Subject: Marine sextant, 400 a year

Hello,

We supply sail training ships and ocean yachts, and we need our own marine sextant. Crews use it to measure the height of the sun and stars above the horizon when electronics fail. We expect to sell 400 a year at a middle price. It is a working instrument, not a showpiece.

It must measure from a few degrees below zero to 110 degrees, and read to one minute of arc without a magnifier. After calibration we want errors within one minute. The navigator holds it in the right hand, sweeps quickly to the star, then sets it finely. The setting must stay put when let go. Freeing it for the quick sweep should take less than 20 N at the fingers, and a panicky 50 N squeeze must do no damage.

The view should be upright and magnified at least 3 times, with at least 25 mm of clear front lens for twilight. It should focus over plus and minus 2.5 dioptres for people who take their glasses off. The sun and the glare on the sea need separate dimming, in steps, and each step must stay where it is put.

Arms tire, so keep it under 1.3 kg. Between sights it is put down on the chart table, and must stand there without resting on its grip or optics. It stows in our existing box, 250 x 270 x 150 mm inside. You may choose the stowed position.

It will live in salt air and spray. Crews will rinse, dry and oil it.

Regards,
Purchasing, navigation equipment

---

**What one minute means in metal**

A sextant's mirror turns half the measured angle, so one minute of reading is half a minute of arm. At a radius of 144 mm that is 144 x 0.5/60 x π/180 = 0.021 mm. This number rules the pivot, the drive and the way of reading. The other load cases are a 50 N squeeze on the release, and salt.

**Reading: a drum, not a vernier**

A vernier on the arc would ask the eye to judge that 0.021 mm, which needs a magnifier. Instead a worm runs in a rack on the arc's edge. The rack is part of a 720-tooth circle, so one turn moves the arm half a degree and the reading one degree. Sixty ticks round a 28 mm drum stand 1.47 mm apart, one for each minute. Whole degrees are read on a silvered brass scale through a window in the arm.

Module 0.4 puts the rack at 144 mm radius and makes the frame 220 mm wide. Module 0.5 would scale it to about 275 mm, too wide for the box. Module 0.3 would shrink the degree marks from 1.25 mm apart to about 0.9 mm.

**Frame and mass**

The frame is one aluminium A356 sand casting: a hub, ribs 7 mm thick and a limb 12.5 mm thick. Brass would resist salt better, but the limb and hub alone, about 48 cm³, would gain 0.28 kg. That takes the 1.1 kg instrument past 1.3 kg. At 400 a year a pattern also saves milling the open ribs from plate. Casting asks for 2 degrees of draft, rounded corners and stock for machining, 1.5 mm on the top and more on the rack's edge. The rack is cut from the pivot bore, so both share one centre.

**A pivot without play**

A parallel journal with 0.04 mm of clearance could shift 0.02 mm either way, which is nearly a minute of reading. So a bronze journal with a 1:4 taper is lapped into a brass shell, and a wave washer draws it in with about 15 N. The taper's side slopes at 1 in 8, a little steeper than oiled friction of about 0.1, so it shouldn't wedge.

Two brass keepers under the arm's foot run in a slot of the limb and stop it lifting. Pins in the slot end the travel at readings of -5 and 130.

**A tilted worm**

The drum has to sit beside the arc. With a parallel worm of the same 7 mm radius, the drum's front edge would reach in to a radius of 142 mm, and the rack stands out to 144.4 mm. Tilting the spindle by 7.5 degrees and making the worm conical moves that edge out to 147 mm.

The lead angle is atan(1.257 / (2π x 7)) = 1.6 degrees, so the worm locks itself. A leaf spring on a ball takes out its end play.

**Letting go of the rack**

The worm sits in a brass chassis that swings on a cone screw. A stainless strip, 0.8 x 14 mm with 48 mm free, presses it into the rack at about 3 N/mm. It gives 8 N at its tip in use and 17 N with the release squeezed. Its stress is then 17 x 48 / 1.49 mm³ = 550 MPa, under the yield of about 965 MPa for full-hard 301.

Finger and thumb close a moving lever on a fixed one. After 12 degrees the worm stands 0.4 mm clear and the drive pin meets the end of its slot in the arm. The finger force is 17 x 45/21.6 x 7/24 = 10 N, and friction brings it to an estimated 13 N.

A 50 N squeeze at the lever's tip puts 50 x 29/7 = 207 N on that stop, or 15 MPa on the 3 mm arm. The highest nominal stress in the levers is in the fixed one's neck: 50 x 17.4 / 10.3 mm³ = 84 MPa in brass.

**Mirrors, shades and telescope**

The telescope's axis and the beam between the mirrors stand 44 degrees apart, so light meets the index mirror at 22 degrees plus half the reading. At 110 degrees the 40 mm glass still shows 40 x cos 77° = 9 mm. With 60 degrees between them it would show only 3.5 mm.

Each mirror is held by spring clips against screws that tilt it. Two sets of three shades, with densities of 1, 2.5 and 5, swing on stainless shafts. Washers keyed to each shaft keep one shade from dragging the next, and a nut and spring washer set their friction.

An inverting telescope of the same power would need 100 + 25 = 125 mm between its lenses. A Galilean one needs about 75 mm and gives an upright view. Stock lenses of 100 and -25 mm focal length magnify 4 times.

**Standing and holding**

Two screwed legs and the pivot's cover form three feet. They hold the walnut handle 4 mm off the table. Its two pillars leave 86 mm between them for four fingers. Seen through the telescope it lies right of the frame, for the right hand.

**How the rest is made**

At this volume nothing else earns a mould. Legs, pillars, journal, worm, drum and telescope tubes are turned. The chassis, levers, holders and brackets are milled, with pocket corners that suit the cutter. The arm, scale, strip springs and keyed washers are laser cut from sheet, so each has one thickness before any bending or milling. The frame is painted, the other aluminium parts are anodised, and most outside brass is nickel plated. Lenses, glass, standard screws, pins, the ball, wave washers and the O-ring are bought.

**Assembly**

1. Bond the stop pins and scale to the frame; fit the shell, legs and pillars.
2. Stack the shades on their shafts and mount them.
3. Fit the journal with its spring, washers, screw and cover.
4. Lay on the arm and screw it, with the index mirror's holder, to the journal; fit the keepers.
5. Build the worm, ball, spring and drum into the chassis; hang it under the arm, then add the levers and engagement spring.
6. Add the horizon mirror, telescope and handle. Zero the drum and adjust the mirrors.

**Check against the brief**

- Range to 110 degrees: met, -5 to 130. The reflected image dims at the top: 9 mm of mirror shows at 110 and 2 mm at 130.
- One minute without a magnifier: missed as drawn. The ticks are right, but neither scale nor drum has figures yet; they must be added. The drum's ticks are 0.66 mm wide, so finer estimates are rough.
- Errors within one minute: to be tested. Each arc needs lapping and its own error table.
- Setting stays: met by the worm's angle, 1.6 degrees against 5.7 for friction of 0.1. A sideways push of about 5 N on the drum can lift the worm. That stays open: the engagement spring must press harder, within the release's 20 N.
- Release under 20 N: about 13 N estimated, to be tested.
- 50 N squeeze: missed as drawn. The levers see 84 MPa before any notch effect, so the fixed one's sharp inner corner needs a radius. The small screws that hold the drive pin and the lever's pivot must take about 210 N sideways without slipping, but the pin's M2.5 grips with only 0.15 x 0.7 x 450 MPa x 3.39 mm² = 160 N. The pin needs a spigot fitted into the lever.
- Magnification and front lens: met, 4 times, upright, and 28 mm clear.
- Focus: met only with exact lenses. With 2 mm of travel each way, 1/0.025 - 1/0.027 = 3.0 dioptres one way and 1/0.023 - 1/0.025 = 3.5 the other. That spares 0.3 mm, and a usual 1% on the objective's focal length takes 1 mm, so the travel must grow.
- Dimming: separate sets of three are provided. Holding friction and eye safety are to be tested.
- Mass: met, about 1.1 kg.
- Standing: the grip and optics are clear of the table. Tipping with the arm at its ends is to be tested.
- Box: met with the arm near mid-scale, 220 mm wide, under 240 long and under 130 high.
- Salt: to be tested. The rack is unpainted and relies on rinsing and oil, with stainless and brass close to aluminium; those joints need sealing compound. The casting has no T6 treatment, so it is softer than it could be: specify T6 or work out the rack's wear.
- Middle price: not costed; parts and labour must be priced before release.

design.py (build123d, millimetres) builds the pieces and their assembly, and ends with product, the parts list, where each made piece names the folder of its shop programs. Its other words: bodies: what moves as one, the first standing still; joins: how the copies of a body hold; joints: a tree, each at 0 in the pose drawn; flexible: thin and springy; stops: copies that meet at the end of a range; couples: gears, screws, belts and cables; followers: pushed along until they touch; springs: their two ends; order: each copy with the way it comes from, and how far; show: about six seconds of the product at work; bends: pressed aside as the other moves; yearly: how many are made in a year; spec: the ratings, loads, sizes and flows of such a product. Part 1 of 2:

FILE: design.py
"""Micrometer drum marine sextant, lying on its three legs."""
import math

from build123d import *


PITCH = {2: 0.4, 2.5: 0.45, 3: 0.5, 4: 0.7, 5: 0.8}  # ISO coarse threads
CLEAR = {2: 2.4, 2.5: 2.9, 3: 3.4, 4: 4.5}
FINE = 0.75  # pitch of the telescope's threads
PLAY = 0.04  # comes off every shaft that runs
BOND = 0.05  # room for the glue round a pin
UP, DOWN = (Align.CENTER, Align.CENTER, Align.MIN), (Align.CENTER, Align.CENTER, Align.MAX)
FLIP = Rot(180, 0, 0)


def polar(radius, angle):
    """A point round the pivot; 0 is the middle of the limb, and the readings fall as the angle rises."""
    return Vector(0, -radius).rotate(Axis.Z, angle)


def facing(at, out, x=None):
    """A place on a face, with z pointing out of it."""
    return Plane(at, x_dir=x, z_dir=out).location


# Frame: the pivot is its origin, and its top is z = 0
TOP = 60  # above the floor
RIB_T, LIMB_T, STOCK, DRAFT = 7, 12.5, 1.5, 2
HUB_R, RECESS_R, RECESS_DEPTH, HUB_BORE = 20, 20.5, 2.5, 16
LIMB_IN, LIMB_OUT, LIMB_ENDS = 129.5, 143, (-51.25, 48.25)
MODULE, TEETH, FLANK, RACK_TOP = 0.4, 720, 14.5, -5  # the rack is lapped with its worm, left bare and kept oiled
RACK_R = MODULE * TEETH / 2
TOOTH, RACK_TIP, GAP_W, GAP_R = math.pi * MODULE, RACK_R + MODULE, 0.85, 0.4  # wide gaps with round roots
GAP_APEX = RACK_R - GAP_W / 2 / math.tan(math.radians(FLANK))
SLOT_R, SLOT_Z, SLOT_W = 139.5, -3.55, 1.6  # the keepers' slot
RAILS = [(0, 0), (-10, 10), (-54, -10, 6), (-61, -42), (-89, -106), (-50, -132), (0, -140), (50, -132), (82, -112), (14, -7.5)]
WINDOWS = [
    [(8, -27.5, 2.5), (17.7, -27.5, 4), (33, -51, 1.5), (8, -89.5, 1.5)],
    [(36.6, -56.5, 3), (54, -83.5, 1.5), (25, -129, 1.5), (7.5, -101, 2.5)],
    [(57.8, -87, 4.5), (76, -115), (60, -122), (30, -133)]]
LEGS, LEG_BOSS, LEG_D, LEG_TAPER, STUD = [(-71, -101), (71, -101)], 8.5, 8, 16, 5
TOMMY_D, TOMMY_Z = 2.5, 6  # the cross hole that legs and pillars are tightened by
PILLARS, PILLAR_BOSS, PILLAR_D, PILLAR_TAP = [(0, -28), (0, -124)], 6, 10, 12  # four fingers pass between them
HANDLE, HANDLE_Y, HANDLE_Z, HANDLE_CORNER, HANDLE_EDGE = (32, 120, 20), -76, 4, 8, 6

# Scale
SCALE_T, READING, FIRST, LAST = 1.5, 68, -5, 130
TICK, LONG_TICK, TICK_DEPTH, TICK_ANGLE = 4, 6, 0.35, 60
SWEEP = ((READING - LAST) / 2, (READING - FIRST) / 2)

# Pivot, from the hub's underside
JOURNAL_D, TAPER, DISC_D, DISC_T, SPIGOT_D, SPIGOT_H = 13, 1 / 4, 39, 4, 8, 2.5  # a taper centre, lapped into its shell and drawn in by the wave washer
SHELL_D, SHELL_T, SHELL_PCD, SHELL_THREAD, SHELL_DROP, DISC_GAP = 36, 3, 29, 18, 10, 0.3
PIVOT_WAVE, WAVE_H = (14, 0.15, 8.2), 0.8  # 15 N at this height
TAIL_D, TAIL_FLATS, TAIL_H, TAIL_TAP = 7.5, 6, 1.3, 9
PIVOT_WASHER_D, PIVOT_WASHER_T, PLAIN_WASHER = 16, 1.5, (9, 0.8, 4.3)
COVER_D, COVER_THREAD, COVER_BORE, COVER_CUP = 22, 8, 14, 16

# Index arm: its underside is z = 0
ARM_Z, ARM_T, HEAD_R = 2, 3, 23
ARM = [(-11, 0), (-8.6, -117.5, 12), (-32, -130.5, 5), (-32, -168.5, 4), (30.5, -168.5, 3.5), (30.5, -150.5, 7), (42.5, -144, 6.5),
       (41.5, -133.5, 6), (30, -131.3, 6), (24.5, -123.3, 5), (8.6, -119.5, 10), (11, 0)]
WINDOW_W, WINDOW_Y, BEVEL_W, BEVEL_EDGE = 24.5, (-128, -140.7), 9, 0.3  # the bevel brings the index line down to the scale
SHELL_RISE = LIMB_T + ARM_Z - DISC_T - DISC_GAP
JOURNAL_L = LIMB_T + ARM_Z + SHELL_DROP + WAVE_H
KEEPER_W, KEEPER_R, KEEPER_ANGLES, TONGUE_R, KEEPER_OUT, KEEPER_PITCH = 6, 147.1, (-11, 9.25), 140, 149.7, 5
KEEPERS = [Rot(Z=a) * Pos(0, -KEEPER_R) for a in KEEPER_ANGLES]
KEEPER_HOLES = [Pos(x, 0) for x in (0, KEEPER_PITCH)]
KEEPER_SCREWS = [keeper * hole for keeper in KEEPERS for hole in KEEPER_HOLES]
TONGUE_T = SLOT_W - 0.1
KEEPER_H = ARM_Z - SLOT_Z - 0.05
STOP_D, STOP_L, STOP_R = 2, 6, 141  # pins across the keepers' slot
STOP_ANGLE = math.degrees(math.asin((KEEPER_W + STOP_D) / 2 / STOP_R))
STOPS = [Pos(polar(STOP_R, end + keeper + side * STOP_ANGLE)) for end, keeper, side in zip(SWEEP, KEEPER_ANGLES, (-1, 1))]

# Micrometer: x runs along the worm from its middle, and the arm's underside is z = 0
CONE, WORM_R, WORM_L, WORM_DROP = 7.5, 7, 8, 12
CREST, ROOT, WORM_GAP = 0.14, 0.5, 0.18  # the thread above and below its pitch cone, and the width of its root
SPINDLE_D, SPINDLE_PLAY, SHAFT_D, WORM_COLLAR, BALL_D = 6, 0.02, 5, (9, 2), 3
WORM_AT = Pos(0, -RACK_R) * Rot(Z=CONE) * Pos(0, -WORM_R)
CHASSIS_X, CHASSIS_FAR, CHASSIS_H, BRIDGE_T, EAR_R = (-32, 6), 4.5, 17, 4, 4
POCKET_X, POCKET_Y, GUARD_Y = -WORM_L / 2 - WORM_COLLAR[1], -8.2, -14  # the worm's room, and the wall that bows round it
CHASSIS_BACK = [(CHASSIS_X[0], -8, 2), (-18, -6.8, 8), (-7, GUARD_Y, 10), (CHASSIS_X[1], GUARD_Y, 1)]  # the spring presses on its first corner
INDEX_X, INDEX_W, INDEX_T = (-38, -35.2), 8, 3
DRUM_X, DRUM_D, DRUM_L, RIM_D, RIM_L, MINUTES = -38.5, 28, 13, 31, 8.5, 60
DRUM_TICK, DRUM_LONG_TICK, DRUM_TICK_D, DRUM_TICK_DEPTH = 5, 7, 1.5, 0.08  # the ticks are as fine as this cutter leaves them
DRUM_FLUTE_D, DRUM_FLUTES, DRUM_GRIP, FLUTE_DEPTH = 1.5, 72, 7.5, 0.25  # the knurls of drum and eyepiece are straight flutes
COLLAR_D, COLLAR_L, PLUG_D, PLUG_L = 9, 6.4, 8, 7  # the collar takes a push on the drum before the thrust spring is overbent
SHAFT_X = (DRUM_X - PLUG_L + 1, CHASSIS_X[1] - 0.7)
BALL_X = CHASSIS_X[1] + 0.3 - BALL_D / 2  # the ball bends the thrust spring by 0.3
THRUST_T, THRUST_W, THRUST_Y = 0.4, 6, -11  # 7 N on the ball

# Release, in the arm's coordinates
SWING_AT, GUIDE_AT, LEVER_AT, PIN_AT = Vector(17.3, -150.5), Vector(-27.3, -155.5), Vector(3.2, -155.4), Vector(-3.8, -155.2)
SQUEEZE, PIN_ROOM = 12, 0.45  # the lever's angle, which lifts the worm 0.4 clear of the teeth, and the room round its pin
PIN_END = LEVER_AT + (PIN_AT - LEVER_AT).rotate(Axis.Z, SQUEEZE)
SWING = (PIN_AT - SWING_AT).get_angle(PIN_END - SWING_AT)
SHOULDER_D, BUSH_BORE, PIN_D, PIN_REACH, PIN_WINDOW = 5, 3.2, 4.5, 1.8, (6.2, 7.2)
SEAT_D, SEAT_ANGLE = 6, 60  # the chassis swings on a cone, which is drawn up until it has no shake and locked by its nut
GUIDE_WASHER, GUIDE_WAVE, GUIDE_WAVE_H = (10, 1, 5.3), (10, 0.12, 5.2), 0.4  # they hold its other end up to the arm with 15 N
SWING_HEAD, SWING_NUT, LEVER_HEAD, GUIDE_HEAD, GUIDE_BORE = (6.5, 1.6), (7.2, 8.5), (8.4, 2.2), (10, 3), 6
DRIVER_W, DRIVER_DEPTH = 1, 1  # screwdriver slots
LEVER_T, PAD_T, PAD_Y, LEVER_DISC, LEVER_DISC_AT = 2.5, 5.5, -174.5, 16.6, (1.3, -155.7)
LEVER = [(-0.9, -158), (0, PAD_Y + 0.5), (-1.9, PAD_Y + 0.5, 0.5), (-1.6, -184.4, 0.8), (6.8, -184, 0.8), (5.3, -158)]
FIXED_LEVER = [(15.5, -160.8, 1), (17.4, -184.7, 0.8), (25.7, -184.7, 0.8), (25.2, -175.6, 0.5), (21.6, -175.6), (21, -167.3), (28.4, -167.3, 1), (28.4, -160.8, 1)]
FIXED_PAD_Y, FIXED_AT, FIXED_PITCH = -176, Pos(22, -163.8), 6.8
FIXED_SCREWS = [FIXED_AT * Pos(side * FIXED_PITCH / 2, 0) for side in (-1, 1)]
TENON_W, TENON_H = 5, ARM_T - 0.2  # it fits a slot in the arm, and locates the spring and the fixed lever
BLOCK_X, BLOCK_Y, BLOCK_T, WALL_X, WALL_T = (16, 28.4), (-171.8, -160.6), 3, 20, 4  # but for its wall
LEAF_T, LEAF_W, LEAF_Y = 0.8, 14, BLOCK_Y[0] + WALL_T
LEAF = [10, (16, 8), 5, (-46, 26), 7, (37.5, 8), 10]  # lengths, and bends as (angle, radius)
LEAF_PRELOAD = 5.5  # degrees that the bow is bent beyond its seat: 8 N at the tip, 22 N on the worm
LEAF_TIP = (-27.6, -163, -BLOCK_T - LEAF_W / 2)  # where it presses on the chassis
LEAF_SCREWS = [facing((25.8, LEAF_Y, -BLOCK_T - LEAF_W * k / 4), (0, 1, 0)) for k in (1, 3)]

# Optics: the horizon mirror halves the angle between the line of sight and the beam from the index mirror,
# and the two mirrors stand parallel at a reading of 0; past 110 the beam grazes the index mirror and grows dim.
SIGHT, BEAM = 2, 46
HORIZON_ANGLE = (SIGHT + BEAM) / 2
INDEX_AT = Rot(Z=HORIZON_ANGLE - READING / 2)
HORIZON_AT = Pos(-52, -48) * Rot(Z=HORIZON_ANGLE)
INDEX_GLASS, HORIZON_GLASS, GLASS_T, GLASS_GAP, GLASS_PLAY, RIM, REST = (40, 34), 50, 3, 1, 0.3, 3.5, 6
INDEX_L, INDEX_H, INDEX_BACK, INDEX_CORNER, FLANGE = 47, 41.5, 4, 2.5, (13, 38, 3)
FLANGE_HOLES = [Pos(8.5, y, FLANGE[2]) for y in (-14, 14)]
FLANGE_SCREWS = [INDEX_AT * Pos(0, 0, -FLANGE[2]) * hole for hole in FLANGE_HOLES]
INDEX_ADJUSTERS = [facing((INDEX_BACK, y, 34), (1, 0, 0)) for y in (-15, 15)]
HORIZON_R, HORIZON_Z, HORIZON_T, HORIZON_WINDOW, WINDOW_TOP, FOOT = 28.5, 32, 8.5, 23.5, 19.5, (12.5, 24, 4.5)
HORIZON_POINTS = [Pos(0, 0, HORIZON_Z) * Rot(X=a) for a in (0, 110, -110)]  # each has a screw behind the glass and a clip opposite
HORIZON_ADJUSTERS = [point * facing((-HORIZON_T, 0, 22.5), (-1, 0, 0)) for point in HORIZON_POINTS]
FOOT_SCREWS, FOOT_TAP = [Pos(-6, y) for y in (-9, -1)], 6  # the far end of the foot overhangs the rail
CLIP_T, CLIP_W, CLIP_SET, CLIP_TAIL, CLIP_ROUND, CLIP_BEND = 0.15, 4.5, 2.2, 2.2, 2, (-105, 1.2)
CLIP_PRELOAD = 7  # degrees that the finger is bent beyond its seat: 1.5 N on the glass
CLIP = [CLIP_TAIL + CLIP_SET, CLIP_BEND, CLIP_BEND[1] * math.tan(math.radians(CLIP_BEND[0]))]
INDEX_CLIPS = [facing((CLIP_SET - GLASS_T, y, z), out, (-1, 0, 0)) for y, z, out in (
    (-15, INDEX_H, (0, 0, 1)), (15, INDEX_H, (0, 0, 1)), (-INDEX_L / 2, 10, (0, -1, 0)), (INDEX_L / 2, 10, (0, 1, 0)))]
HORIZON_CLIPS = [point * Pos(-CLIP_SET, 0, HORIZON_R) for point in HORIZON_POINTS]

# Shades: x runs along the shaft from the bracket's upright
BRACKETS = [Pos(-53, -7) * Rot(Z=32), Pos(-76.5, -70) * Rot(Z=19)]  # index, horizon; the first overhangs the rail
UPRIGHT_T, UPRIGHT_R, FLOOR_X, FLOOR_Y, FLOOR_T, AXLE_Z = 4, 6, 13.5, [(-28, 8.5), (-14.5, 8.5)], 3.5, 8.5
BRACKET_SCREWS, SPOT_FACE = [[Pos(x, near + 3.3, FLOOR_T) for x in (3, 10)] for near, _ in FLOOR_Y], (5, 0.8)
LOCK_SCREW = facing((-UPRIGHT_T / 2, UPRIGHT_R, AXLE_Z), (0, 1, 0))
AXLE_D, AXLE_FLAT, AXLE_L, AXLE_HEAD = 5, 2, 28.5, (10, 2)  # but for its M4 end
SHADE_T, SPACER_T, SPACER_D, SHADE_WAVE, WAVE_GAP = 4, 0.8, 9.6, (10, 0.5, 5.3), 0.7
KEY_HOLE = (2 * AXLE_FLAT + 0.02, AXLE_D + 0.1, 0.5)  # broached: on the shaft's two flats a washer turns by less than a degree
STACK = 3 * SHADE_T + 4 * SPACER_T + WAVE_GAP
AXLE_BODY = STACK + UPRIGHT_T - 0.8  # its shoulder stays inside the upright, so that the nut draws on the stack
TANG, HEEL, NECK_L = AXLE_Z - FLOOR_T - 0.05, 8.5, 20
INDEX_SWING, HORIZON_SWING = 180, 80  # the index shades fold below the light that falls on the index mirror
FILTER_D, FILTER_T, FILTER_SEAT, APERTURE = 30, 2, 3, 28
SQUARE, SQUARE_AT = 36, Pos(-31.5, 19.5) * Rot(Z=10)
ROUND_R, ROUND_AT = 20.5, Pos(14, 22)
FINGER_D, FINGER_L, FINGER_DEPTH = 2.5, 10, 2.7
ON_EDGE = Pos(0, 0, SHADE_T / 2) * Rot(X=-90)
OUTER_FINGER, MIDDLE_FINGER = (SQUARE_AT * Pos(x, SQUARE / 2) * ON_EDGE for x in (-10, 11))
ROUND_FINGERS = [ROUND_AT * Rot(Z=a) * Pos(0, ROUND_R) * ON_EDGE for a in (-78, -30, 15)]
SWUNG = [0, 0, 0, 48, 30, 30]  # how far each shade stands from the stop at which it covers its beam

# Telescope, 4 x 30 Galilean: z runs from its mouth to the eye
SCOPE_AT, SCOPE_Z = Pos(9, -51) * Rot(Z=SIGHT), 29  # the horizon mirror's silver ends level with the axis
CELL_D, CELL_L, TAPER_D, BEAD_D, BEAD_L, NECK_D, TUBE_D = 34.5, 9.5, (33.5, 28), 30, 2.5, 25.5, 24.5
RING_X, RING_T, RING_R, RING_THREAD, RING_PITCH, GROOVE_X, TUBE_END = 43, 6.5, 18.5, 27, 1, 53, 64
FOCUS_THREAD, BODY_L, BODY_BORE, FOCUS = 22, 74, 17, 2
STOP_NECK, NECK_END = 19.6, TUBE_END + 2 * FOCUS + 3  # a set screw in the eyepiece runs in this neck and keeps it on
SKIRT_BORE, O_RING, GLAND_X = TUBE_D + 0.3, (23, 1), (62, 63.4)  # the greased O-ring drags in the eyepiece and keeps the focus
GLAND_D = SKIRT_BORE - 2 * 0.9 * O_RING[1]  # 10 % squeeze
OBJECTIVE_D, OBJECTIVE_X, OBJECTIVE_RING = 30, 9.3, (32, 28, 2.5)
OBJECTIVE_R, OBJECTIVE_T = (52.55, -47.77, -193.58), (6.1, 2.7)  # the stock doublet's radii and thicknesses
EYE_X, EYE_D, GRIP_X, EYE_END_D, EYE_FLUTE_D, EYE_FLUTES = (59.5, 84), 27, (64, 75), 24.6, 2.5, 48
EYE_LENS_D, EYE_LENS_X, EYE_LENS_T, EYE_RING = 12, 78.4, (1.7, 3.18), (14, 10, 2.4)
POST_W, POST_FOOT_R, POST_FOOT_Z, POST_BOTTOM, LUG_R = 9, 9.5, (-3, 1.5), -9, 12.5
POST_AT = SCOPE_AT * Pos(RING_X, 0)
POST_SCREW = Pos(-4.5, 0)
RING_SCREW = Pos(1.9, 0, SCOPE_Z) * Rot(X=-40) * Pos(0, 0, RING_R)
FOCUS_SCREW = facing((0, -EYE_D / 2, NECK_END - FOCUS - 1), (0, -1, 0))

SHELL_SCREWS = list(PolarLocations(SHELL_PCD / 2, 3, 90))
UNDER_RIBS = [Pos(0, 0, -RIB_T) * place * FLIP for place in (POST_AT * POST_SCREW, *(HORIZON_AT * s for s in FOOT_SCREWS))]
BRACKET_TAPS = [bracket * screw * Pos(0, 0, -FLOOR_T) for bracket, screws in zip(BRACKETS, BRACKET_SCREWS) for screw in screws]
ON_CHASSIS = WORM_AT.inverse()
CHASSIS_PIVOT, CHASSIS_GUIDE = ((ON_CHASSIS * Pos(p)).position for p in (SWING_AT, GUIDE_AT))
WORM_BEARINGS = facing((CHASSIS_X[0], 0, -WORM_DROP), (-1, 0, 0))
PIN_SLOT = ON_CHASSIS * Pos(PIN_AT) * Rot(Z=Vector(1, 0).get_angle(SWING_AT - PIN_AT))
THRUST_SCREW, THRUST_TAP = facing((CHASSIS_X[1], THRUST_Y, -WORM_DROP), (1, 0, 0), (0, 1, 0)), 4
GUIDE_TAP = 5.3
LEG_TOMMY, PILLAR_TOMMY = (facing((d / 2, 0, TOMMY_Z), (1, 0, 0)) for d in (LEG_D, PILLAR_D))
HUB_SCREW = Rot(Z=200) * facing((COLLAR_D / 2, 0, COLLAR_L / 2), (1, 0, 0))


# Features that several pieces share

def rounded(corners):
    """A polygon whose corners are (x, y) or (x, y, radius)."""
    with BuildSketch() as shape:
        Polygon(*[c[:2] for c in corners], align=None)
        for x, y, radius in (c for c in corners if len(c) == 3):
            fillet(shape.vertices().sort_by_distance((x, y, 0))[0], radius)
    face = shape.face()
    return face if face.normal_at().Z > 0 else -face


def sector(inner, outer, start, end):
    with BuildSketch() as shape:
        with BuildLine():
            a, b = (CenterArc((0, 0), r, start - 90, end - start) for r in (inner, outer))
            Line(a @ 0, b @ 0)
            Line(a @ 1, b @ 1)
        make_face()
    return shape.sketch


def strip(thickness, steps):
    """The section of a bent strip that starts along x: lengths, and bends as (angle, inner radius)."""
    with BuildSketch() as shape:
        with BuildLine():
            at, way = Vector(), Vector(1, 0)
            for step in steps:
                edge = JernArc(at, way, step[1] + thickness / 2, step[0]) if isinstance(step, tuple) else Line(at, at + way * step)
                at, way = edge @ 1, edge % 1
        trace(line_width=thickness)
    return shape.sketch


def turned(*profile):
    """A revolve about z through (diameter, z) corners."""
    with BuildPart() as body:
        with BuildSketch(Plane.XZ):
            Polygon(*[(d / 2, z) for d, z in profile], align=None)
        revolve(axis=Axis.Z)
    return body.part


def block(x, y, z, mode=Mode.ADD):
    with Locations((sum(x) / 2, sum(y) / 2, sum(z) / 2)):
        Box(*(abs(b - a) for a, b in (x, y, z)), mode=mode)


def bore(d, depth, *places):
    with Locations(*places or [(0, 0)]):
        Cylinder(d / 2, depth, align=DOWN, mode=Mode.SUBTRACT)


def blind_tap(d, depth, *places):
    bore(d, depth, *places)
    bore(d - PITCH[d], depth + 2.5 * PITCH[d], *places)


def driver_slot(z, width=DRIVER_W, depth=DRIVER_DEPTH):
    block((-width / 2, width / 2), (-20, 20), (z - depth, z), Mode.SUBTRACT)


def seat_depth(d):
    """The height of the swing screw's cone, from its apex to that diameter."""
    return d / 2 / math.tan(math.radians(SEAT_ANGLE / 2))


def relief(d, pitch):
    """The diameter and the width of a thread's relief."""
    return round(d - 1.4 * pitch, 1), max(1.5 * pitch, 1)


def stud(d, pitch, length):
    """The outline of a thread that hangs from a shoulder at z = 0, from its tip up through its relief."""
    root, width = relief(d, pitch)
    return [(0, -length), (root, -length), (d, (d - root) / 2 - length), (d, -width), (root, -width), (root, 0)]


def engraved(start, end):
    """The groove of a 60 degree engraving cutter from start to end."""
    half = TICK_DEPTH * math.tan(math.radians(TICK_ANGLE / 2))
    with BuildPart() as groove:
        with BuildSketch(Plane(start, x_dir=(end - start).cross(Vector(0, 0, -1)), z_dir=end - start).offset(-half)):
            Polygon((-half, 0), (0, -TICK_DEPTH), (half, 0), align=None)
        extrude(amount=(end - start).length + 2 * half)
    return groove.part


# Frame

def drafted(outline, depth):
    """A wall of the casting, which narrows downward from the parting."""
    with BuildPart() as wall:
        extrude(Pos(0, 0, STOCK) * outline, amount=STOCK + depth, dir=(0, 0, -1))
        draft(wall.faces().filter_by(Plane.XY, reverse=True), Plane.XY.offset(STOCK), -DRAFT)
    return wall.part


def make_casting():
    """The frame as cast, with stock on its top, its bosses and the limb's edge; it is machined without a T6 treatment"""
    with BuildSketch() as plan:
        add(rounded(RAILS))
        with Locations(POST_AT):
            add(rounded([(STOCK, -LUG_R, 2), (STOCK, LUG_R, 2), (-32, LUG_R), (-14, -LUG_R)]))
        for window in WINDOWS:
            add([rounded(window), rounded([(-x, *rest) for x, *rest in window])], mode=Mode.SUBTRACT)
    with BuildSketch() as deep:
        add(sector(LIMB_IN, RACK_TIP + 2 * STOCK + 0.5, LIMB_ENDS[0] - 0.8, LIMB_ENDS[1] + 0.8))
        with Locations(*LEGS):
            Circle(LEG_BOSS)
        Circle(HUB_R)
        for (x, y), way in zip(PILLARS, (1, -1)):
            SlotCenterPoint((x, y + way * PILLAR_BOSS / 2), (x, y), 2 * PILLAR_BOSS)
        fillet([v for v in deep.vertices() if any(abs(v.center().length - r) < 0.01 for r in (HUB_R, LIMB_IN))
                and any(v.distance_to(boss) < 2 * PILLAR_BOSS for boss in LEGS + PILLARS)], 2.5)
    with BuildPart() as casting:
        add([drafted(plan.sketch, RIB_T), *(drafted(face, LIMB_T + STOCK) for face in deep.faces())])
        roots = casting.edges().filter_by_position(Axis.Z, -RIB_T - 0.01, -RIB_T + 0.01)
        fillet(roots.filter_by(lambda e: e.is_interior and e.center().length < 2 * HUB_R), 1.5)
    return casting.part

def rack_waste():
    """What the hob takes off the limb's edge: at 720 teeth the involute flanks are straight."""
    step, first, last = 360 / TEETH, *(round(end * TEETH / 360) for end in LIMB_ENDS)
    corner = Vector((RACK_TIP - GAP_APEX) * math.tan(math.radians(FLANK)), -RACK_TIP)
    with BuildLine() as tooth:
        gap = FilletPolyline((-corner.X, corner.Y), (0, -GAP_APEX), corner, radius=GAP_R)
        Line(corner, (gap @ 0).rotate(Axis.Z, step))
    row = Wire([edge.rotate(Axis.Z, k * step) for k in range(first - 1, last + 2) for edge in tooth.edges()])
    left, right = row.vertices().sort_by(Axis.X)[::len(row.vertices()) - 1]
    return Face(Wire([*row.edges(), *Polyline(left, *(polar(2 * RACK_R, a) for a in LIMB_ENDS), right).edges()]))


def make_frame():
    ends, outside, waste = (LIMB_ENDS[0] - 3, LIMB_ENDS[1] + 3), RACK_TIP + 5, rack_waste()
    with BuildPart() as frame:
        add(make_casting())
        block((-150, 150), (-150, 30), (-LIMB_T, 0), Mode.INTERSECT)
        with BuildSketch():
            add([sector(LIMB_IN - 2, outside, *span) for span in zip((ends[0], LIMB_ENDS[1]), (LIMB_ENDS[0], ends[1]))])
        extrude(amount=-LIMB_T, mode=Mode.SUBTRACT)
        extrude(sector(LIMB_OUT, outside, *ends), amount=-RACK_TOP, dir=(0, 0, -1), mode=Mode.SUBTRACT)
        with BuildSketch(Plane.XY.offset(SLOT_Z)):
            add(sector(SLOT_R, outside, *ends))
        extrude(amount=SLOT_W, mode=Mode.SUBTRACT)
        bore(2 * RECESS_R, RECESS_DEPTH)
        bore(HUB_BORE, LIMB_T)
        bore(2 * POST_FOOT_R + 0.2, -POST_FOOT_Z[0], POST_AT)
        with Locations(POST_AT):
            block((0, 5), (-LUG_R - 1, LUG_R + 1), (-LIMB_T, 0), Mode.SUBTRACT)
        bore(STUD, LIMB_T, *LEGS, *PILLARS)
        bore(3, LIMB_T, *SHELL_SCREWS)
        bore(2.5, RIB_T, *BRACKET_TAPS)
        bore(STOP_D + BOND, STOP_L + 0.2, *STOPS)
        with Locations(*UNDER_RIBS):
            CounterSinkHole(CLEAR[3] / 2, SUNK[3][0] / 2, RIB_T, 90)
        extrude(waste, amount=LIMB_T, dir=(0, 0, -1), mode=Mode.SUBTRACT, clean=False)
    return frame.part


def scale_ticks():
    """Each degree's tick: its angle and its length."""
    return [((READING - degree) / 2, TICK if degree % 5 else LONG_TICK) for degree in range(FIRST, LAST + 1)]


def make_scale():
    lift = Vector(0, 0, SCALE_T)
    with BuildPart() as band:
        extrude(sector(LIMB_IN, LIMB_OUT, *LIMB_ENDS), amount=SCALE_T, dir=(0, 0, 1))
        add([engraved(polar(LIMB_OUT, a) + lift, polar(LIMB_OUT - length, a) + lift) for a, length in scale_ticks()], mode=Mode.SUBTRACT)
    return band.part


def make_leg():
    """Drawn upside down, like the pillar: the shoulder is z = 0."""
    length = TOP - LIMB_T
    with BuildPart() as leg:
        add(turned(*stud(STUD, PITCH[STUD], LIMB_T), (LEG_D, 0), (LEG_D, length - LEG_TAPER), (5, length - 1), (3, length), (0, length)))
        bore(TOMMY_D, LEG_D, LEG_TOMMY)
    return leg.part


PILLAR_L = TOP - LIMB_T - HANDLE_Z - HANDLE[2]


def make_pillar():
    with BuildPart() as pillar:
        add(turned(*stud(STUD, PITCH[STUD], LIMB_T - 2), (PILLAR_D, 0), (PILLAR_D, PILLAR_L), (0, PILLAR_L)))
        blind_tap(4, PILLAR_TAP, (0, 0, PILLAR_L))
        bore(TOMMY_D, PILLAR_D, PILLAR_TOMMY)
    return pillar.part


HANDLE_SCREWS = [Pos(x, y - HANDLE_Y) * FLIP for x, y in PILLARS]


def make_handle():
    with BuildPart() as handle:
        with BuildSketch():
            RectangleRounded(*HANDLE[:2], HANDLE_CORNER)
        extrude(amount=HANDLE[2])
        fillet(handle.edges().filter_by(Plane.XY), HANDLE_EDGE)
        with Locations(*HANDLE_SCREWS):
            CounterSinkHole(CLEAR[4] / 2, SUNK[4][0] / 2, HANDLE[2], 90)
    return handle.part


# Pivot

def journal_at(drop):
    """The taper's diameter, so far below the arm."""
    return JOURNAL_D - (drop - DISC_T) * TAPER


SHELL_BORE = [(journal_at(LIMB_T + ARM_Z - z), z) for z in (SHELL_RISE, -SHELL_DROP)]


def make_shell():
    """The face that lies on the hub is z = 0."""
    neck = SHELL_THREAD - 1.4
    with BuildPart() as shell:
        add(turned(*SHELL_BORE, (neck, -SHELL_DROP), (SHELL_THREAD, 0.7 - SHELL_DROP), (SHELL_THREAD, -SHELL_T - 1.5), (neck, -SHELL_T - 1.5),
                   (neck, -SHELL_T), (SHELL_D, -SHELL_T), (SHELL_D, 0), (HUB_BORE - 0.02, 0), (HUB_BORE - 0.02, SHELL_RISE - 0.3),
                   (HUB_BORE - 0.6, SHELL_RISE)))
        bore(CLEAR[3], SHELL_T, *SHELL_SCREWS)
    return shell.part


def make_journal():
    """The face that carries the arm is z = 0."""
    d, end = journal_at(JOURNAL_L), -JOURNAL_L - TAIL_H
    with BuildPart() as journal:
        add(turned((0, end), (TAIL_D, end), (d, -JOURNAL_L), (JOURNAL_D, -DISC_T), (DISC_D, -DISC_T), (DISC_D, 0),
                   (SPIGOT_D - 0.02, 0), (SPIGOT_D - 0.02, SPIGOT_H), (0, SPIGOT_H)))
        for side in (-1, 1):
            block((-d, d), (side * TAIL_FLATS / 2, side * d), (end, -JOURNAL_L), Mode.SUBTRACT)
        blind_tap(4, TAIL_TAP, Pos(0, 0, end) * FLIP)
        bore(3, DISC_T, *FLANGE_SCREWS)
    return journal.part


def make_pivot_washer():
    with BuildPart() as washer:
        Cylinder(PIVOT_WASHER_D / 2, PIVOT_WASHER_T, align=UP)
        with BuildSketch():
            Circle(TAIL_D / 2 + 0.1)
            Rectangle(PIVOT_WASHER_D, TAIL_FLATS + 0.2, mode=Mode.INTERSECT)
        extrude(amount=PIVOT_WASHER_T, mode=Mode.SUBTRACT)
    return washer.part


COVER_L = TOP - LIMB_T - SHELL_T


def make_cover():
    """The third leg; its mouth is z = 0."""
    with BuildPart() as cover:
        add(turned((0, 0), (COVER_D, 0), (COVER_D, -COVER_CUP), (LEG_D + 2, -COVER_CUP - 6), (5, 1 - COVER_L), (3, -COVER_L), (0, -COVER_L)))
        bore(SHELL_THREAD, COVER_THREAD)
        bore(SHELL_THREAD - 1, COVER_BORE)
    return cover.part


# Index arm

def arc_slot(centre, through, start, end, width):
    reach = through - centre
    with BuildSketch() as slot:
        SlotArc(Edge.make_three_point_arc(*(centre + reach.rotate(Axis.Z, a) for a in (start, (start + end) / 2, end))), width)
    return slot.sketch


def tenon(less=0):
    with BuildSketch() as slot:
        with Locations(FIXED_AT):
            SlotCenterToCenter(FIXED_PITCH, TENON_W - less)
    return slot.sketch


def arm_blank():
    """The arm's outline with its window and slots; the end of the drive pin's slot stops the release."""
    w, (far, near) = WINDOW_W / 2, WINDOW_Y
    with BuildSketch() as blank:
        add(rounded(ARM))
        Circle(HEAD_R)
        add(rounded([(-w, far, 0.5), (-w, near, 0.5), (w, near, 0.5), (w, far, 0.5)]), mode=Mode.SUBTRACT)
        add(arc_slot(SWING_AT, GUIDE_AT, -5.5, SWING + 0.3, SHOULDER_D + 0.4), mode=Mode.SUBTRACT)
        add(arc_slot(LEVER_AT, PIN_AT, -1, SQUEEZE - math.degrees(PIN_ROOM / (PIN_AT - LEVER_AT).length), PIN_D + 2 * PIN_ROOM), mode=Mode.SUBTRACT)
    return blank.sketch


BEVEL, BEVEL_OFF = ARM_T - BEVEL_EDGE, 0.5  # its depth, and how far inside the window the axis of its round ends lies
INDEX_MARK = Vector(0, WINDOW_Y[1] - BEVEL, ARM_T), Vector(0, WINDOW_Y[1], BEVEL_EDGE)  # the line that the scale is read by


def make_arm():
    with BuildPart() as arm:
        extrude(arm_blank(), amount=ARM_T)
        for d, places in ((SPIGOT_D, [(0, 0)]), (CLEAR[3], FLANGE_SCREWS), (2.5, KEEPER_SCREWS), (3, [SWING_AT, LEVER_AT])):
            with Locations(*places):
                Hole(d / 2)
        extrude(tenon(), amount=ARM_T, mode=Mode.SUBTRACT)
        with BuildSketch(Plane.XY.offset(ARM_T)):
            with Locations((0, WINDOW_Y[1] + BEVEL_OFF)):
                SlotCenterToCenter(BEVEL_W, 2 * (BEVEL + BEVEL_OFF))
        extrude(amount=-ARM_T, taper=45, mode=Mode.SUBTRACT)
        add(engraved(*INDEX_MARK), mode=Mode.SUBTRACT)
    return arm.part


def make_keeper():
    """Its first screw is the z axis, and its tongue points to the pivot; the second screw keeps it square when it strikes a stop."""
    w, back, front, tip = KEEPER_W / 2, KEEPER_R - KEEPER_OUT, KEEPER_R - LIMB_OUT - 0.3, KEEPER_R - TONGUE_R
    with BuildPart() as keeper:
        block((-w, KEEPER_PITCH + w), (back, front), (-KEEPER_H, 0))
        with BuildSketch(Plane.XY.offset(-KEEPER_H)):
            add(rounded([(-w, back), (KEEPER_PITCH + w, back), (KEEPER_PITCH + w, front), (w, front, 1.6), (w, tip), (-w, tip)]))
        extrude(amount=TONGUE_T)
        bore(CLEAR[2.5], KEEPER_H, *KEEPER_HOLES)
    return keeper.part


# Micrometer

def pin_slot():
    """The drive pin pushes on its outer side."""
    with BuildSketch() as slot:
        with Locations(PIN_SLOT * Pos(0, -PIN_D / 2 - 0.02)):
            RectangleRounded(*PIN_WINDOW, 1.6, align=(Align.CENTER, Align.MIN))
    return slot.sketch


INDEX_TOP = DRUM_D / 2 - WORM_DROP


def make_chassis():
    """The worm overhangs one long bearing, under the bridge that leads to the pivot's ear."""
    left, right = CHASSIS_X
    with BuildPart() as chassis:
        extrude(rounded([(left, CHASSIS_FAR), *CHASSIS_BACK, (right, CHASSIS_FAR)]), amount=-CHASSIS_H)
        with BuildSketch():
            SlotCenterPoint((right, CHASSIS_PIVOT.Y), (CHASSIS_PIVOT.X, CHASSIS_PIVOT.Y), 2 * EAR_R)
        extrude(amount=-BRIDGE_T)
        block((INDEX_X[0], left), (-INDEX_W / 2, INDEX_W / 2), (-INDEX_T, 0))
        block(INDEX_X, (-INDEX_W / 2, INDEX_W / 2), (0, INDEX_TOP))
        with BuildSketch(Plane.XY.offset(-BRIDGE_T)):
            add(rounded([(POCKET_X, CHASSIS_FAR), (POCKET_X, POCKET_Y, 2), (right, POCKET_Y), (right, CHASSIS_FAR)]))
        extrude(amount=-CHASSIS_H, mode=Mode.SUBTRACT)
        extrude(pin_slot(), amount=-PIN_REACH - 0.5, mode=Mode.SUBTRACT)
        bore(SPINDLE_D, POCKET_X - left, WORM_BEARINGS)
        with Locations(Pos(CHASSIS_PIVOT) * Pos(0, 0, -BRIDGE_T) * FLIP):
            CounterSinkHole(CLEAR[3] / 2, SEAT_D / 2, BRIDGE_T, SEAT_ANGLE)
        blind_tap(3, GUIDE_TAP, CHASSIS_GUIDE)
        blind_tap(2, THRUST_TAP, THRUST_SCREW)
        add(engraved(*(Vector(x, 0, INDEX_TOP) for x in INDEX_X)), mode=Mode.SUBTRACT)
    return chassis.part


WORM_LEAD, WORM_TAPER = TOOTH * math.cos(math.radians(CONE)), math.tan(math.radians(CONE))
WORM_TIP = WORM_R + CREST / math.cos(math.radians(CONE))
SPINDLE_END, CENTRE_HOLE = DRUM_X + COLLAR_L, BALL_X - BALL_D  # the seat of the drum's hub, and the hole's apex


def on_cone(along, out):
    """The radius and z of a point that lies along the pitch cone's side, and out from it."""
    return tuple(Vector(WORM_R, 0) + Vector(out, along).rotate(Axis.Z, CONE))[:2]


def make_worm_blank():
    """Tail, spindle, thrust collar, cone, and a boss in whose 60 degree centre hole the ball lies."""
    (tail, tip), half, d, run = SHAFT_X, WORM_L / 2, SHAFT_D - PLAY, SPINDLE_D - SPINDLE_PLAY
    with BuildPart() as blank:
        add(turned((0, tail), (d - 0.6, tail), (d, tail + 0.3), (d, SPINDLE_END), (run, SPINDLE_END), (run, POCKET_X), (WORM_COLLAR[0], POCKET_X), (WORM_COLLAR[0], -half),
                   (2 * on_cone(-half, -ROOT)[0], -half), *[(2 * (WORM_TIP - z * WORM_TAPER), z) for z in (ROOT - half, half)],
                   (SPINDLE_D, half), (SPINDLE_D, tip), (2 * (tip - CENTRE_HOLE) * math.tan(math.radians(30)), tip), (0, CENTRE_HOLE)))
    return blank.part


def make_worm():
    """A right-hand, single-start conical worm, cut on its spindle. The thread stands square to the cone, so that both flanks lie on the rack's."""
    narrow, wide = WORM_GAP / 2, WORM_GAP / 2 + math.tan(math.radians(FLANK))
    with BuildPart() as worm:
        add(make_worm_blank())
        for turn in range(-4, 5):
            along = (turn - 0.5) * TOOTH
            r, z = on_cone(along, -ROOT)
            with BuildLine():
                path = Helix(TOOTH, 1.01 * WORM_LEAD, r, center=(0, 0, z), cone_angle=-CONE)  # the turns overlap
            with BuildSketch(Plane.XZ):
                Polygon(*[on_cone(along + side, out - ROOT) for side, out in ((narrow, 0), (-narrow, 0), (-wide, 1), (wide, 1))], align=None)
            sweep(path=path, is_frenet=True, mode=Mode.SUBTRACT)
    return worm.part


def flutes(across, cutter, depth, count):
    """The centres of a ring of flutes."""
    return [polar((across + cutter) / 2 - depth, 360 * k / count) for k in range(count)]


MINUTE_TICKS = flutes(DRUM_D, DRUM_TICK_D, DRUM_TICK_DEPTH, MINUTES)
DRUM_TICKS = {DRUM_TICK: [tick for minute, tick in enumerate(MINUTE_TICKS) if minute % 5], DRUM_LONG_TICK: MINUTE_TICKS[::5]}
DRUM_GROOVES = flutes(RIM_D, DRUM_FLUTE_D, FLUTE_DEPTH, DRUM_FLUTES)


def make_drum():
    """The face at the index is z = 0."""
    end = -DRUM_L - RIM_L
    with BuildPart() as drum:
        add(turned((0, 0), (DRUM_D, 0), (DRUM_D, -DRUM_L), (RIM_D - 1, -DRUM_L), (RIM_D, -DRUM_L - 0.5), (RIM_D, end + 1.2), (RIM_D - 2.4, end), (0, end)))
        for length, ticks in DRUM_TICKS.items():
            bore(DRUM_TICK_D, length, *ticks)
        bore(DRUM_FLUTE_D, DRUM_GRIP, *[Pos(0, 0, end + DRUM_GRIP) * Pos(at) for at in DRUM_GROOVES])
        bore(PLUG_D, PLUG_L + 0.5)
        bore(PLUG_D - 0.2, PLUG_L + 1.1)
    return drum.part


def make_drum_hub():
    """Its knurled plug is pressed into the drum; the set screw zeroes the drum on the shaft."""
    with BuildPart() as hub:
        add(turned((0, -PLUG_L), (PLUG_D - 0.5, -PLUG_L), (PLUG_D + 0.04, 0.7 - PLUG_L), (PLUG_D + 0.04, 0), (COLLAR_D, 0), (COLLAR_D, COLLAR_L), (0, COLLAR_L)))
        Hole(SHAFT_D / 2)
        bore(2, COLLAR_D / 2, HUB_SCREW)
    return hub.part


def make_thrust_spring():
    with BuildPart() as spring:
        with BuildSketch():
            SlotCenterPoint((-THRUST_Y / 2, 0), (0, 0), THRUST_W)
            Circle(CLEAR[2] / 2, mode=Mode.SUBTRACT)
        extrude(amount=THRUST_T)
    return spring.part


# Release

def make_spring_block():
    """In the arm's coordinates. Its tenon takes the fixed lever's screws, and its wall carries the engagement spring."""
    with BuildPart() as anchor:
        block(BLOCK_X, BLOCK_Y, (-BLOCK_T, 0))
        block((WALL_X, BLOCK_X[1]), (BLOCK_Y[0], LEAF_Y), (-BLOCK_T - LEAF_W, 0))
        extrude(tenon(0.02), amount=TENON_H)
        bore(2.5, BLOCK_T + TENON_H, *[Pos(0, 0, TENON_H) * s for s in FIXED_SCREWS])
        bore(2, WALL_T, *LEAF_SCREWS)
    return anchor.part


def make_leaf():
    """The engagement spring, in the arm's coordinates: a plain strip that bows round the worm."""
    with BuildPart() as leaf:
        with BuildSketch(Plane((BLOCK_X[1], LEAF_Y + LEAF_T / 2, -BLOCK_T), x_dir=(-1, 0, 0), z_dir=(0, 0, 1))):
            add(strip(LEAF_T, LEAF))
        extrude(amount=LEAF_W, dir=(0, 0, -1))
        bore(CLEAR[2], LEAF_T, *[s * Pos(0, 0, LEAF_T) for s in LEAF_SCREWS])
    return leaf.part


def finger_pad(outline, y):
    """The thick end of a lever, which hangs below the blade."""
    with BuildPart() as pad:
        extrude(rounded(outline), amount=PAD_T, dir=(0, 0, -1))
        split(bisect_by=Plane.XZ.offset(-y))
    return pad.part


def make_lever():
    """In the arm's x and y, with its top at z = 0, like the fixed lever."""
    with BuildPart() as lever:
        with BuildSketch():
            add(rounded(LEVER))
            with Locations(LEVER_DISC_AT):
                Circle(LEVER_DISC / 2)
        extrude(amount=-LEVER_T)
        add(finger_pad(LEVER, PAD_Y))
        bore(SHOULDER_D, LEVER_T, LEVER_AT)
        bore(CLEAR[2.5], LEVER_T, PIN_AT)
    return lever.part


def make_fixed_lever():
    with BuildPart() as lever:
        extrude(rounded(FIXED_LEVER), amount=LEVER_T, dir=(0, 0, -1))
        add(finger_pad(FIXED_LEVER, FIXED_PAD_Y))
        with Locations(*FIXED_SCREWS):
            CounterSinkHole(CLEAR[2.5] / 2, SLOTTED_SUNK[0] / 2, LEVER_T, 90)
    return lever.part

def slotted_screw(head, shank):
    """A slotted head on the outline of a shank, which runs from its tip to the head."""
    (across, high), under = head, shank[-1][1]
    with BuildPart() as screw:
        add(turned(*shank, (across, under), (across, under + high - 0.4), (across - 0.8, under + high), (0, under + high)))
        driver_slot(under + high)
    return screw.part


BUSH_L, PIN_L = LEVER_T + 0.1, ARM_T + PIN_REACH
SWING_FOOT = BRIDGE_T - seat_depth(SEAT_D - 3)  # where the swing screw's cone begins
LEVER_THREAD, SWING_THREAD = BUSH_L + ARM_T - 0.1, ARM_T + SWING_NUT[1] - DRIVER_DEPTH


def make_lever_bush():
    """The lever turns on it, so that its screw can be drawn tight."""
    return make_disc(SHOULDER_D - PLAY, BUSH_L, BUSH_BORE)


def make_lever_screw():
    return slotted_screw(LEVER_HEAD, stud(3, PITCH[3], LEVER_THREAD))


def make_swing_screw():
    """The arm's underside is z = 0."""
    shank = [(d, z + SWING_FOOT) for d, z in stud(3, PITCH[3], SWING_THREAD + SWING_FOOT)]
    return slotted_screw(SWING_HEAD, [*shank, (3, SWING_FOOT), (SWING_HEAD[0], SWING_FOOT + seat_depth(SWING_HEAD[0] - 3))])


def make_swing_nut():
    across, high = SWING_NUT
    with BuildPart() as nut:
        add(turned((3, 0), (across, 0), (across, high - 0.4), (across - 0.8, high), (3, high)))
        driver_slot(high)
    return nut.part


def make_drive_pin():
    """A screwdriver in its slot holds it while it is screwed under the lever."""
    with BuildPart() as pin:
        add(turned((2.5, 0), (PIN_D, 0), (PIN_D, 0.2 - PIN_L), (PIN_D - 0.4, -PIN_L), (2.5, -PIN_L)))
        driver_slot(DRIVER_DEPTH / 2 - PIN_L, depth=DRIVER_DEPTH / 2)
    return pin.part


GUIDE_L = ARM_T + GUIDE_WASHER[1] + GUIDE_WAVE_H
GUIDE_SEAT = GUIDE_L + GUIDE_HEAD[1] - 1.9


def make_guide_collar():
    """Its sleeve stands on the chassis at z = 0; the washers lie between its head and the arm."""
    (across, high), under = GUIDE_HEAD, GUIDE_L
    return turned((CLEAR[3], 0), (SHOULDER_D, 0), (SHOULDER_D, under), (across, under), (across, under + high - 0.7), (across - 1.4, under + high),
                  (GUIDE_BORE, under + high), (GUIDE_BORE, GUIDE_SEAT), (CLEAR[3], GUIDE_SEAT))


# Mirrors

def make_index_holder():
    """The glass faces -x, with its silvered back over the pivot; it lies on three points: a rest and two screws."""
    w, h = (size + GLASS_PLAY for size in INDEX_GLASS)
    low, rest = (INDEX_H - h) / 2, REST / 2
    corners = [(y, z, INDEX_CORNER) for y, z in ((w / 2, low), (w / 2, low + h), (-w / 2, low + h), (-w / 2, low))]
    with BuildPart() as holder:
        block((-GLASS_T, INDEX_BACK), (-INDEX_L / 2, INDEX_L / 2), (0, INDEX_H))
        block((0, FLANGE[0]), (-FLANGE[1] / 2, FLANGE[1] / 2), (0, FLANGE[2]))
        with BuildSketch(Plane.YZ):
            add(rounded(corners))
        extrude(amount=-GLASS_T, mode=Mode.SUBTRACT)
        with BuildSketch(Plane.YZ):
            add(rounded([*corners, (-rest, low, INDEX_CORNER), (-rest, low + REST, 2), (rest, low + REST, 2), (rest, low, INDEX_CORNER)]))
        extrude(amount=GLASS_GAP, mode=Mode.SUBTRACT)
        bore(CLEAR[3], FLANGE[2], *FLANGE_HOLES)
        bore(2.5, INDEX_BACK, *INDEX_ADJUSTERS)
        bore(2, RIM + 0.5, *INDEX_CLIPS)
    return holder.part


def make_horizon_holder():
    """The glass faces +x and rests on three screws; the back is open behind its clear part."""
    with BuildPart() as holder:
        with BuildSketch(Plane.YZ):
            with Locations((0, HORIZON_Z)):
                Circle(HORIZON_R)
            Rectangle(FOOT[1], HORIZON_Z, align=(Align.CENTER, Align.MIN))
            with BuildSketch(Plane.YZ, mode=Mode.PRIVATE) as window:
                with Locations((0, HORIZON_Z)):
                    Circle(HORIZON_WINDOW)
                with Locations((0, SCOPE_Z)):
                    Rectangle(2 * HORIZON_R, HORIZON_Z + WINDOW_TOP - SCOPE_Z, align=(Align.CENTER, Align.MIN), mode=Mode.INTERSECT)
                fillet(window.vertices().filter_by(lambda v: abs(v.Y - HORIZON_Z) > 1), 3)
            add(window.sketch_local, mode=Mode.SUBTRACT)
        extrude(amount=-HORIZON_T)
        block((-FOOT[0], 0), (-FOOT[1] / 2, FOOT[1] / 2), (0, FOOT[2]))
        bore(HORIZON_GLASS + GLASS_PLAY, GLASS_T + GLASS_GAP, facing((0, 0, HORIZON_Z), (1, 0, 0)))
        bore(3, HORIZON_T, *HORIZON_ADJUSTERS)
        bore(2, RIM + 0.5, *HORIZON_CLIPS)
        blind_tap(3, FOOT_TAP, *[s * FLIP for s in FOOT_SCREWS])
    return holder.part


def make_clip():
    """Its screw is the z axis; the finger bends over the rim onto the glass."""
    with BuildPart() as clip:
        with BuildSketch(Plane.XZ):
            with Locations((-CLIP_TAIL, CLIP_T / 2)):
                add(strip(CLIP_T, CLIP))
        extrude(amount=CLIP_W / 2, dir=(0, 1, 0), both=True)
        fillet(clip.edges().filter_by(Axis.Z).group_by(Axis.X)[0], CLIP_ROUND)
        bore(CLEAR[2], CLIP_T, (0, 0, CLIP_T))
    return clip.part


# Shades

def make_bracket(n):
    """0 carries the index shades, and 1 the horizon shades."""
    with BuildPart() as bracket:
        block((-UPRIGHT_T, FLOOR_X), FLOOR_Y[n], (0, FLOOR_T))
        with BuildSketch(Plane.YZ):
            Rectangle(2 * UPRIGHT_R, AXLE_Z, align=(Align.CENTER, Align.MIN))
            with Locations((0, AXLE_Z)):
                Circle(UPRIGHT_R)
                Circle(AXLE_D / 2, mode=Mode.SUBTRACT)
        extrude(amount=-UPRIGHT_T)
        bore(CLEAR[2.5], FLOOR_T, *BRACKET_SCREWS[n])
        bore(*SPOT_FACE, *BRACKET_SCREWS[n])
        bore(2, UPRIGHT_R, LOCK_SCREW)
    return bracket.part


def make_axle():
    """Its two flats key the spacers, and one takes the bracket's set screw."""
    (across, high), d = AXLE_HEAD, AXLE_D - PLAY
    with BuildPart() as axle:
        add(turned(*[(size, z - AXLE_BODY) for size, z in stud(4, PITCH[4], AXLE_L - AXLE_BODY)], (d, -AXLE_BODY), (d, 0),
                   (across, 0), (across, high - 0.4), (across - 0.8, high), (0, high)))
        for side in (-1, 1):
            block((side * AXLE_FLAT, side * d), (-d, d), (-AXLE_BODY, -0.3), Mode.SUBTRACT)
    return axle.part


def make_spacer():
    with BuildPart() as spacer:
        Cylinder(SPACER_D / 2, SPACER_T, align=UP)
        with BuildSketch():
            RectangleRounded(*KEY_HOLE)
        extrude(amount=SPACER_T, mode=Mode.SUBTRACT)
    return spacer.part


def shade(rim, centre, tang, finger):
    """The pivot is the z axis. The tang's two flats meet the bracket's floor at the ends of the swing."""
    with BuildPart() as frame:
        with BuildSketch():
            add(rounded(tang))
            with Locations(centre):
                add(rim)
            offset(amount=1.6)
            offset(amount=-1.6)
            Circle(AXLE_D / 2, mode=Mode.SUBTRACT)
            with Locations(centre):
                Circle(APERTURE / 2, mode=Mode.SUBTRACT)
        extrude(amount=SHADE_T)
        bore(FILTER_D + 0.2, FILTER_SEAT, Pos(0, 0, SHADE_T) * centre)
        bore(FINGER_D + BOND, FINGER_DEPTH + 0.1, finger)
    return frame.part


def make_index_shade(finger=OUTER_FINGER):
    tang = [(TANG, -TANG, TANG - 0.05), (TANG, TANG, TANG - 0.05), (-NECK_L, TANG), (-NECK_L, -TANG)]
    return shade(RectangleRounded(SQUARE, SQUARE, 3), SQUARE_AT, tang, finger)


def make_horizon_shade(finger):
    second = [tuple(Vector(-HEEL, y).rotate(Axis.Z, -HORIZON_SWING))[:2] for y in (HEEL, -TANG)]
    tang = [(-TANG * math.tan(math.radians(HORIZON_SWING / 2)), -TANG, TANG), (HEEL, -TANG), (HEEL, HEEL), *second]
    return shade(Circle(ROUND_R), ROUND_AT, tang, finger)


# Telescope

def make_post():
    """The ring's front face is x = 0, and the frame's top z = 0."""
    low, high = POST_FOOT_Z
    with BuildPart() as post:
        with BuildSketch(Plane.YZ) as outline:
            add(rounded([(-POST_FOOT_R, POST_BOTTOM, 1), (POST_FOOT_R, POST_BOTTOM, 1), (POST_FOOT_R, high), (-POST_FOOT_R, high)]))
            Rectangle(POST_W, SCOPE_Z, align=(Align.CENTER, Align.MIN))
            with Locations((0, SCOPE_Z)):
                Circle(RING_R)
                Circle(RING_THREAD / 2, mode=Mode.SUBTRACT)
            fillet(outline.vertices().filter_by(lambda v: abs(abs(v.X) - POST_W / 2) < 0.01), 2.1)
        extrude(amount=RING_T)
        with Locations((0, 0, low)):
            Cylinder(POST_FOOT_R, high - low, 180, rotation=(0, 0, 90), align=(Align.CENTER, Align.MIN, Align.MIN))
        bore(3, high - low, Pos(0, 0, high) * POST_SCREW)
        bore(2, RING_R / 2, RING_SCREW)
    return post.part


RING_DEPTH, EYE_RING_DEPTH, RUN_OUT, SPANNER_DEPTH = 3.2, 2.6, 1.4, 0.7  # the threads for the lens rings, and the plain bore behind them
SCOPE_BORE = [(OBJECTIVE_RING[0] - FINE, RING_DEPTH + RUN_OUT), (OBJECTIVE_D + 0.1, RING_DEPTH + RUN_OUT), (OBJECTIVE_D + 0.1, OBJECTIVE_X),
              (OBJECTIVE_D - 2, OBJECTIVE_X), (BODY_BORE, GROOVE_X)]
TAPER_END = RING_X - BEAD_L - 2


def make_scope_body():
    back, ring = RING_X + RING_T, OBJECTIVE_RING[0]
    with BuildPart() as body:
        add(turned((0, 0), (CELL_D - 0.6, 0), (CELL_D, 0.3), (CELL_D, CELL_L), (TAPER_D[0], CELL_L), (TAPER_D[1], TAPER_END), (TAPER_D[1], RING_X - BEAD_L),
                   (BEAD_D, RING_X - BEAD_L), (BEAD_D, RING_X), (NECK_D, RING_X), (NECK_D, RING_X + 3), (RING_THREAD, RING_X + 3), (RING_THREAD, back - 0.6), (NECK_D, back),
                   (NECK_D, GROOVE_X), (TUBE_D - 1, GROOVE_X), (TUBE_D - 1, GROOVE_X + 1), (TUBE_D, GROOVE_X + 1),
                   (TUBE_D, GLAND_X[0]), (GLAND_D, GLAND_X[0]), (GLAND_D, GLAND_X[1]), (TUBE_D, GLAND_X[1]), (TUBE_D, TUBE_END),
                   (STOP_NECK, TUBE_END), (STOP_NECK, NECK_END), (FOCUS_THREAD, NECK_END), (FOCUS_THREAD, BODY_L - 0.5), (FOCUS_THREAD - 1, BODY_L), (0, BODY_L)))
        add(turned((0, 0), (ring, 0), (ring, RING_DEPTH), (ring - FINE, RING_DEPTH), *SCOPE_BORE, (BODY_BORE, BODY_L), (0, BODY_L)), mode=Mode.SUBTRACT)
    return body.part


EYE_THREAD = (TUBE_END + FOCUS, BODY_L + FOCUS)
EYE_GROOVES = flutes(EYE_D, EYE_FLUTE_D, FLUTE_DEPTH, EYE_FLUTES)
EYE_FLOOR = EYE_THREAD[1] + RUN_OUT
LEAD_IN = [(SKIRT_BORE + 0.5, EYE_X[0]), (SKIRT_BORE, EYE_X[0] + 0.8)]  # for the O-ring


def make_eyepiece():
    """It screws along the body's tail to focus."""
    (front, end), ring = EYE_X, EYE_RING[0]
    with BuildPart() as eyepiece:
        add(turned((0, LEAD_IN[1][1]), *reversed(LEAD_IN), (EYE_D - 0.6, front), (EYE_D, front + 0.3), (EYE_D, GRIP_X[1]),
                   (EYE_END_D, GRIP_X[1] + 0.5), (EYE_END_D, end - 1), (EYE_END_D - 2, end), (0, end)))
        for d, depth in ((SKIRT_BORE, EYE_THREAD[0]), (FOCUS_THREAD, EYE_THREAD[1]), (FOCUS_THREAD - FINE, EYE_FLOOR), (EYE_RING[1], end)):
            bore(d, depth, FLIP)
        for d, depth in ((ring, EYE_RING_DEPTH), (ring - FINE, EYE_RING_DEPTH + RUN_OUT), (EYE_LENS_D + 0.1, end - EYE_LENS_X)):
            bore(d, depth, (0, 0, end))
        bore(EYE_FLUTE_D, end - GRIP_X[0], *[Pos(0, 0, end) * Pos(at) for at in EYE_GROOVES])
        bore(2, EYE_D / 4, FOCUS_SCREW)
    return eyepiece.part
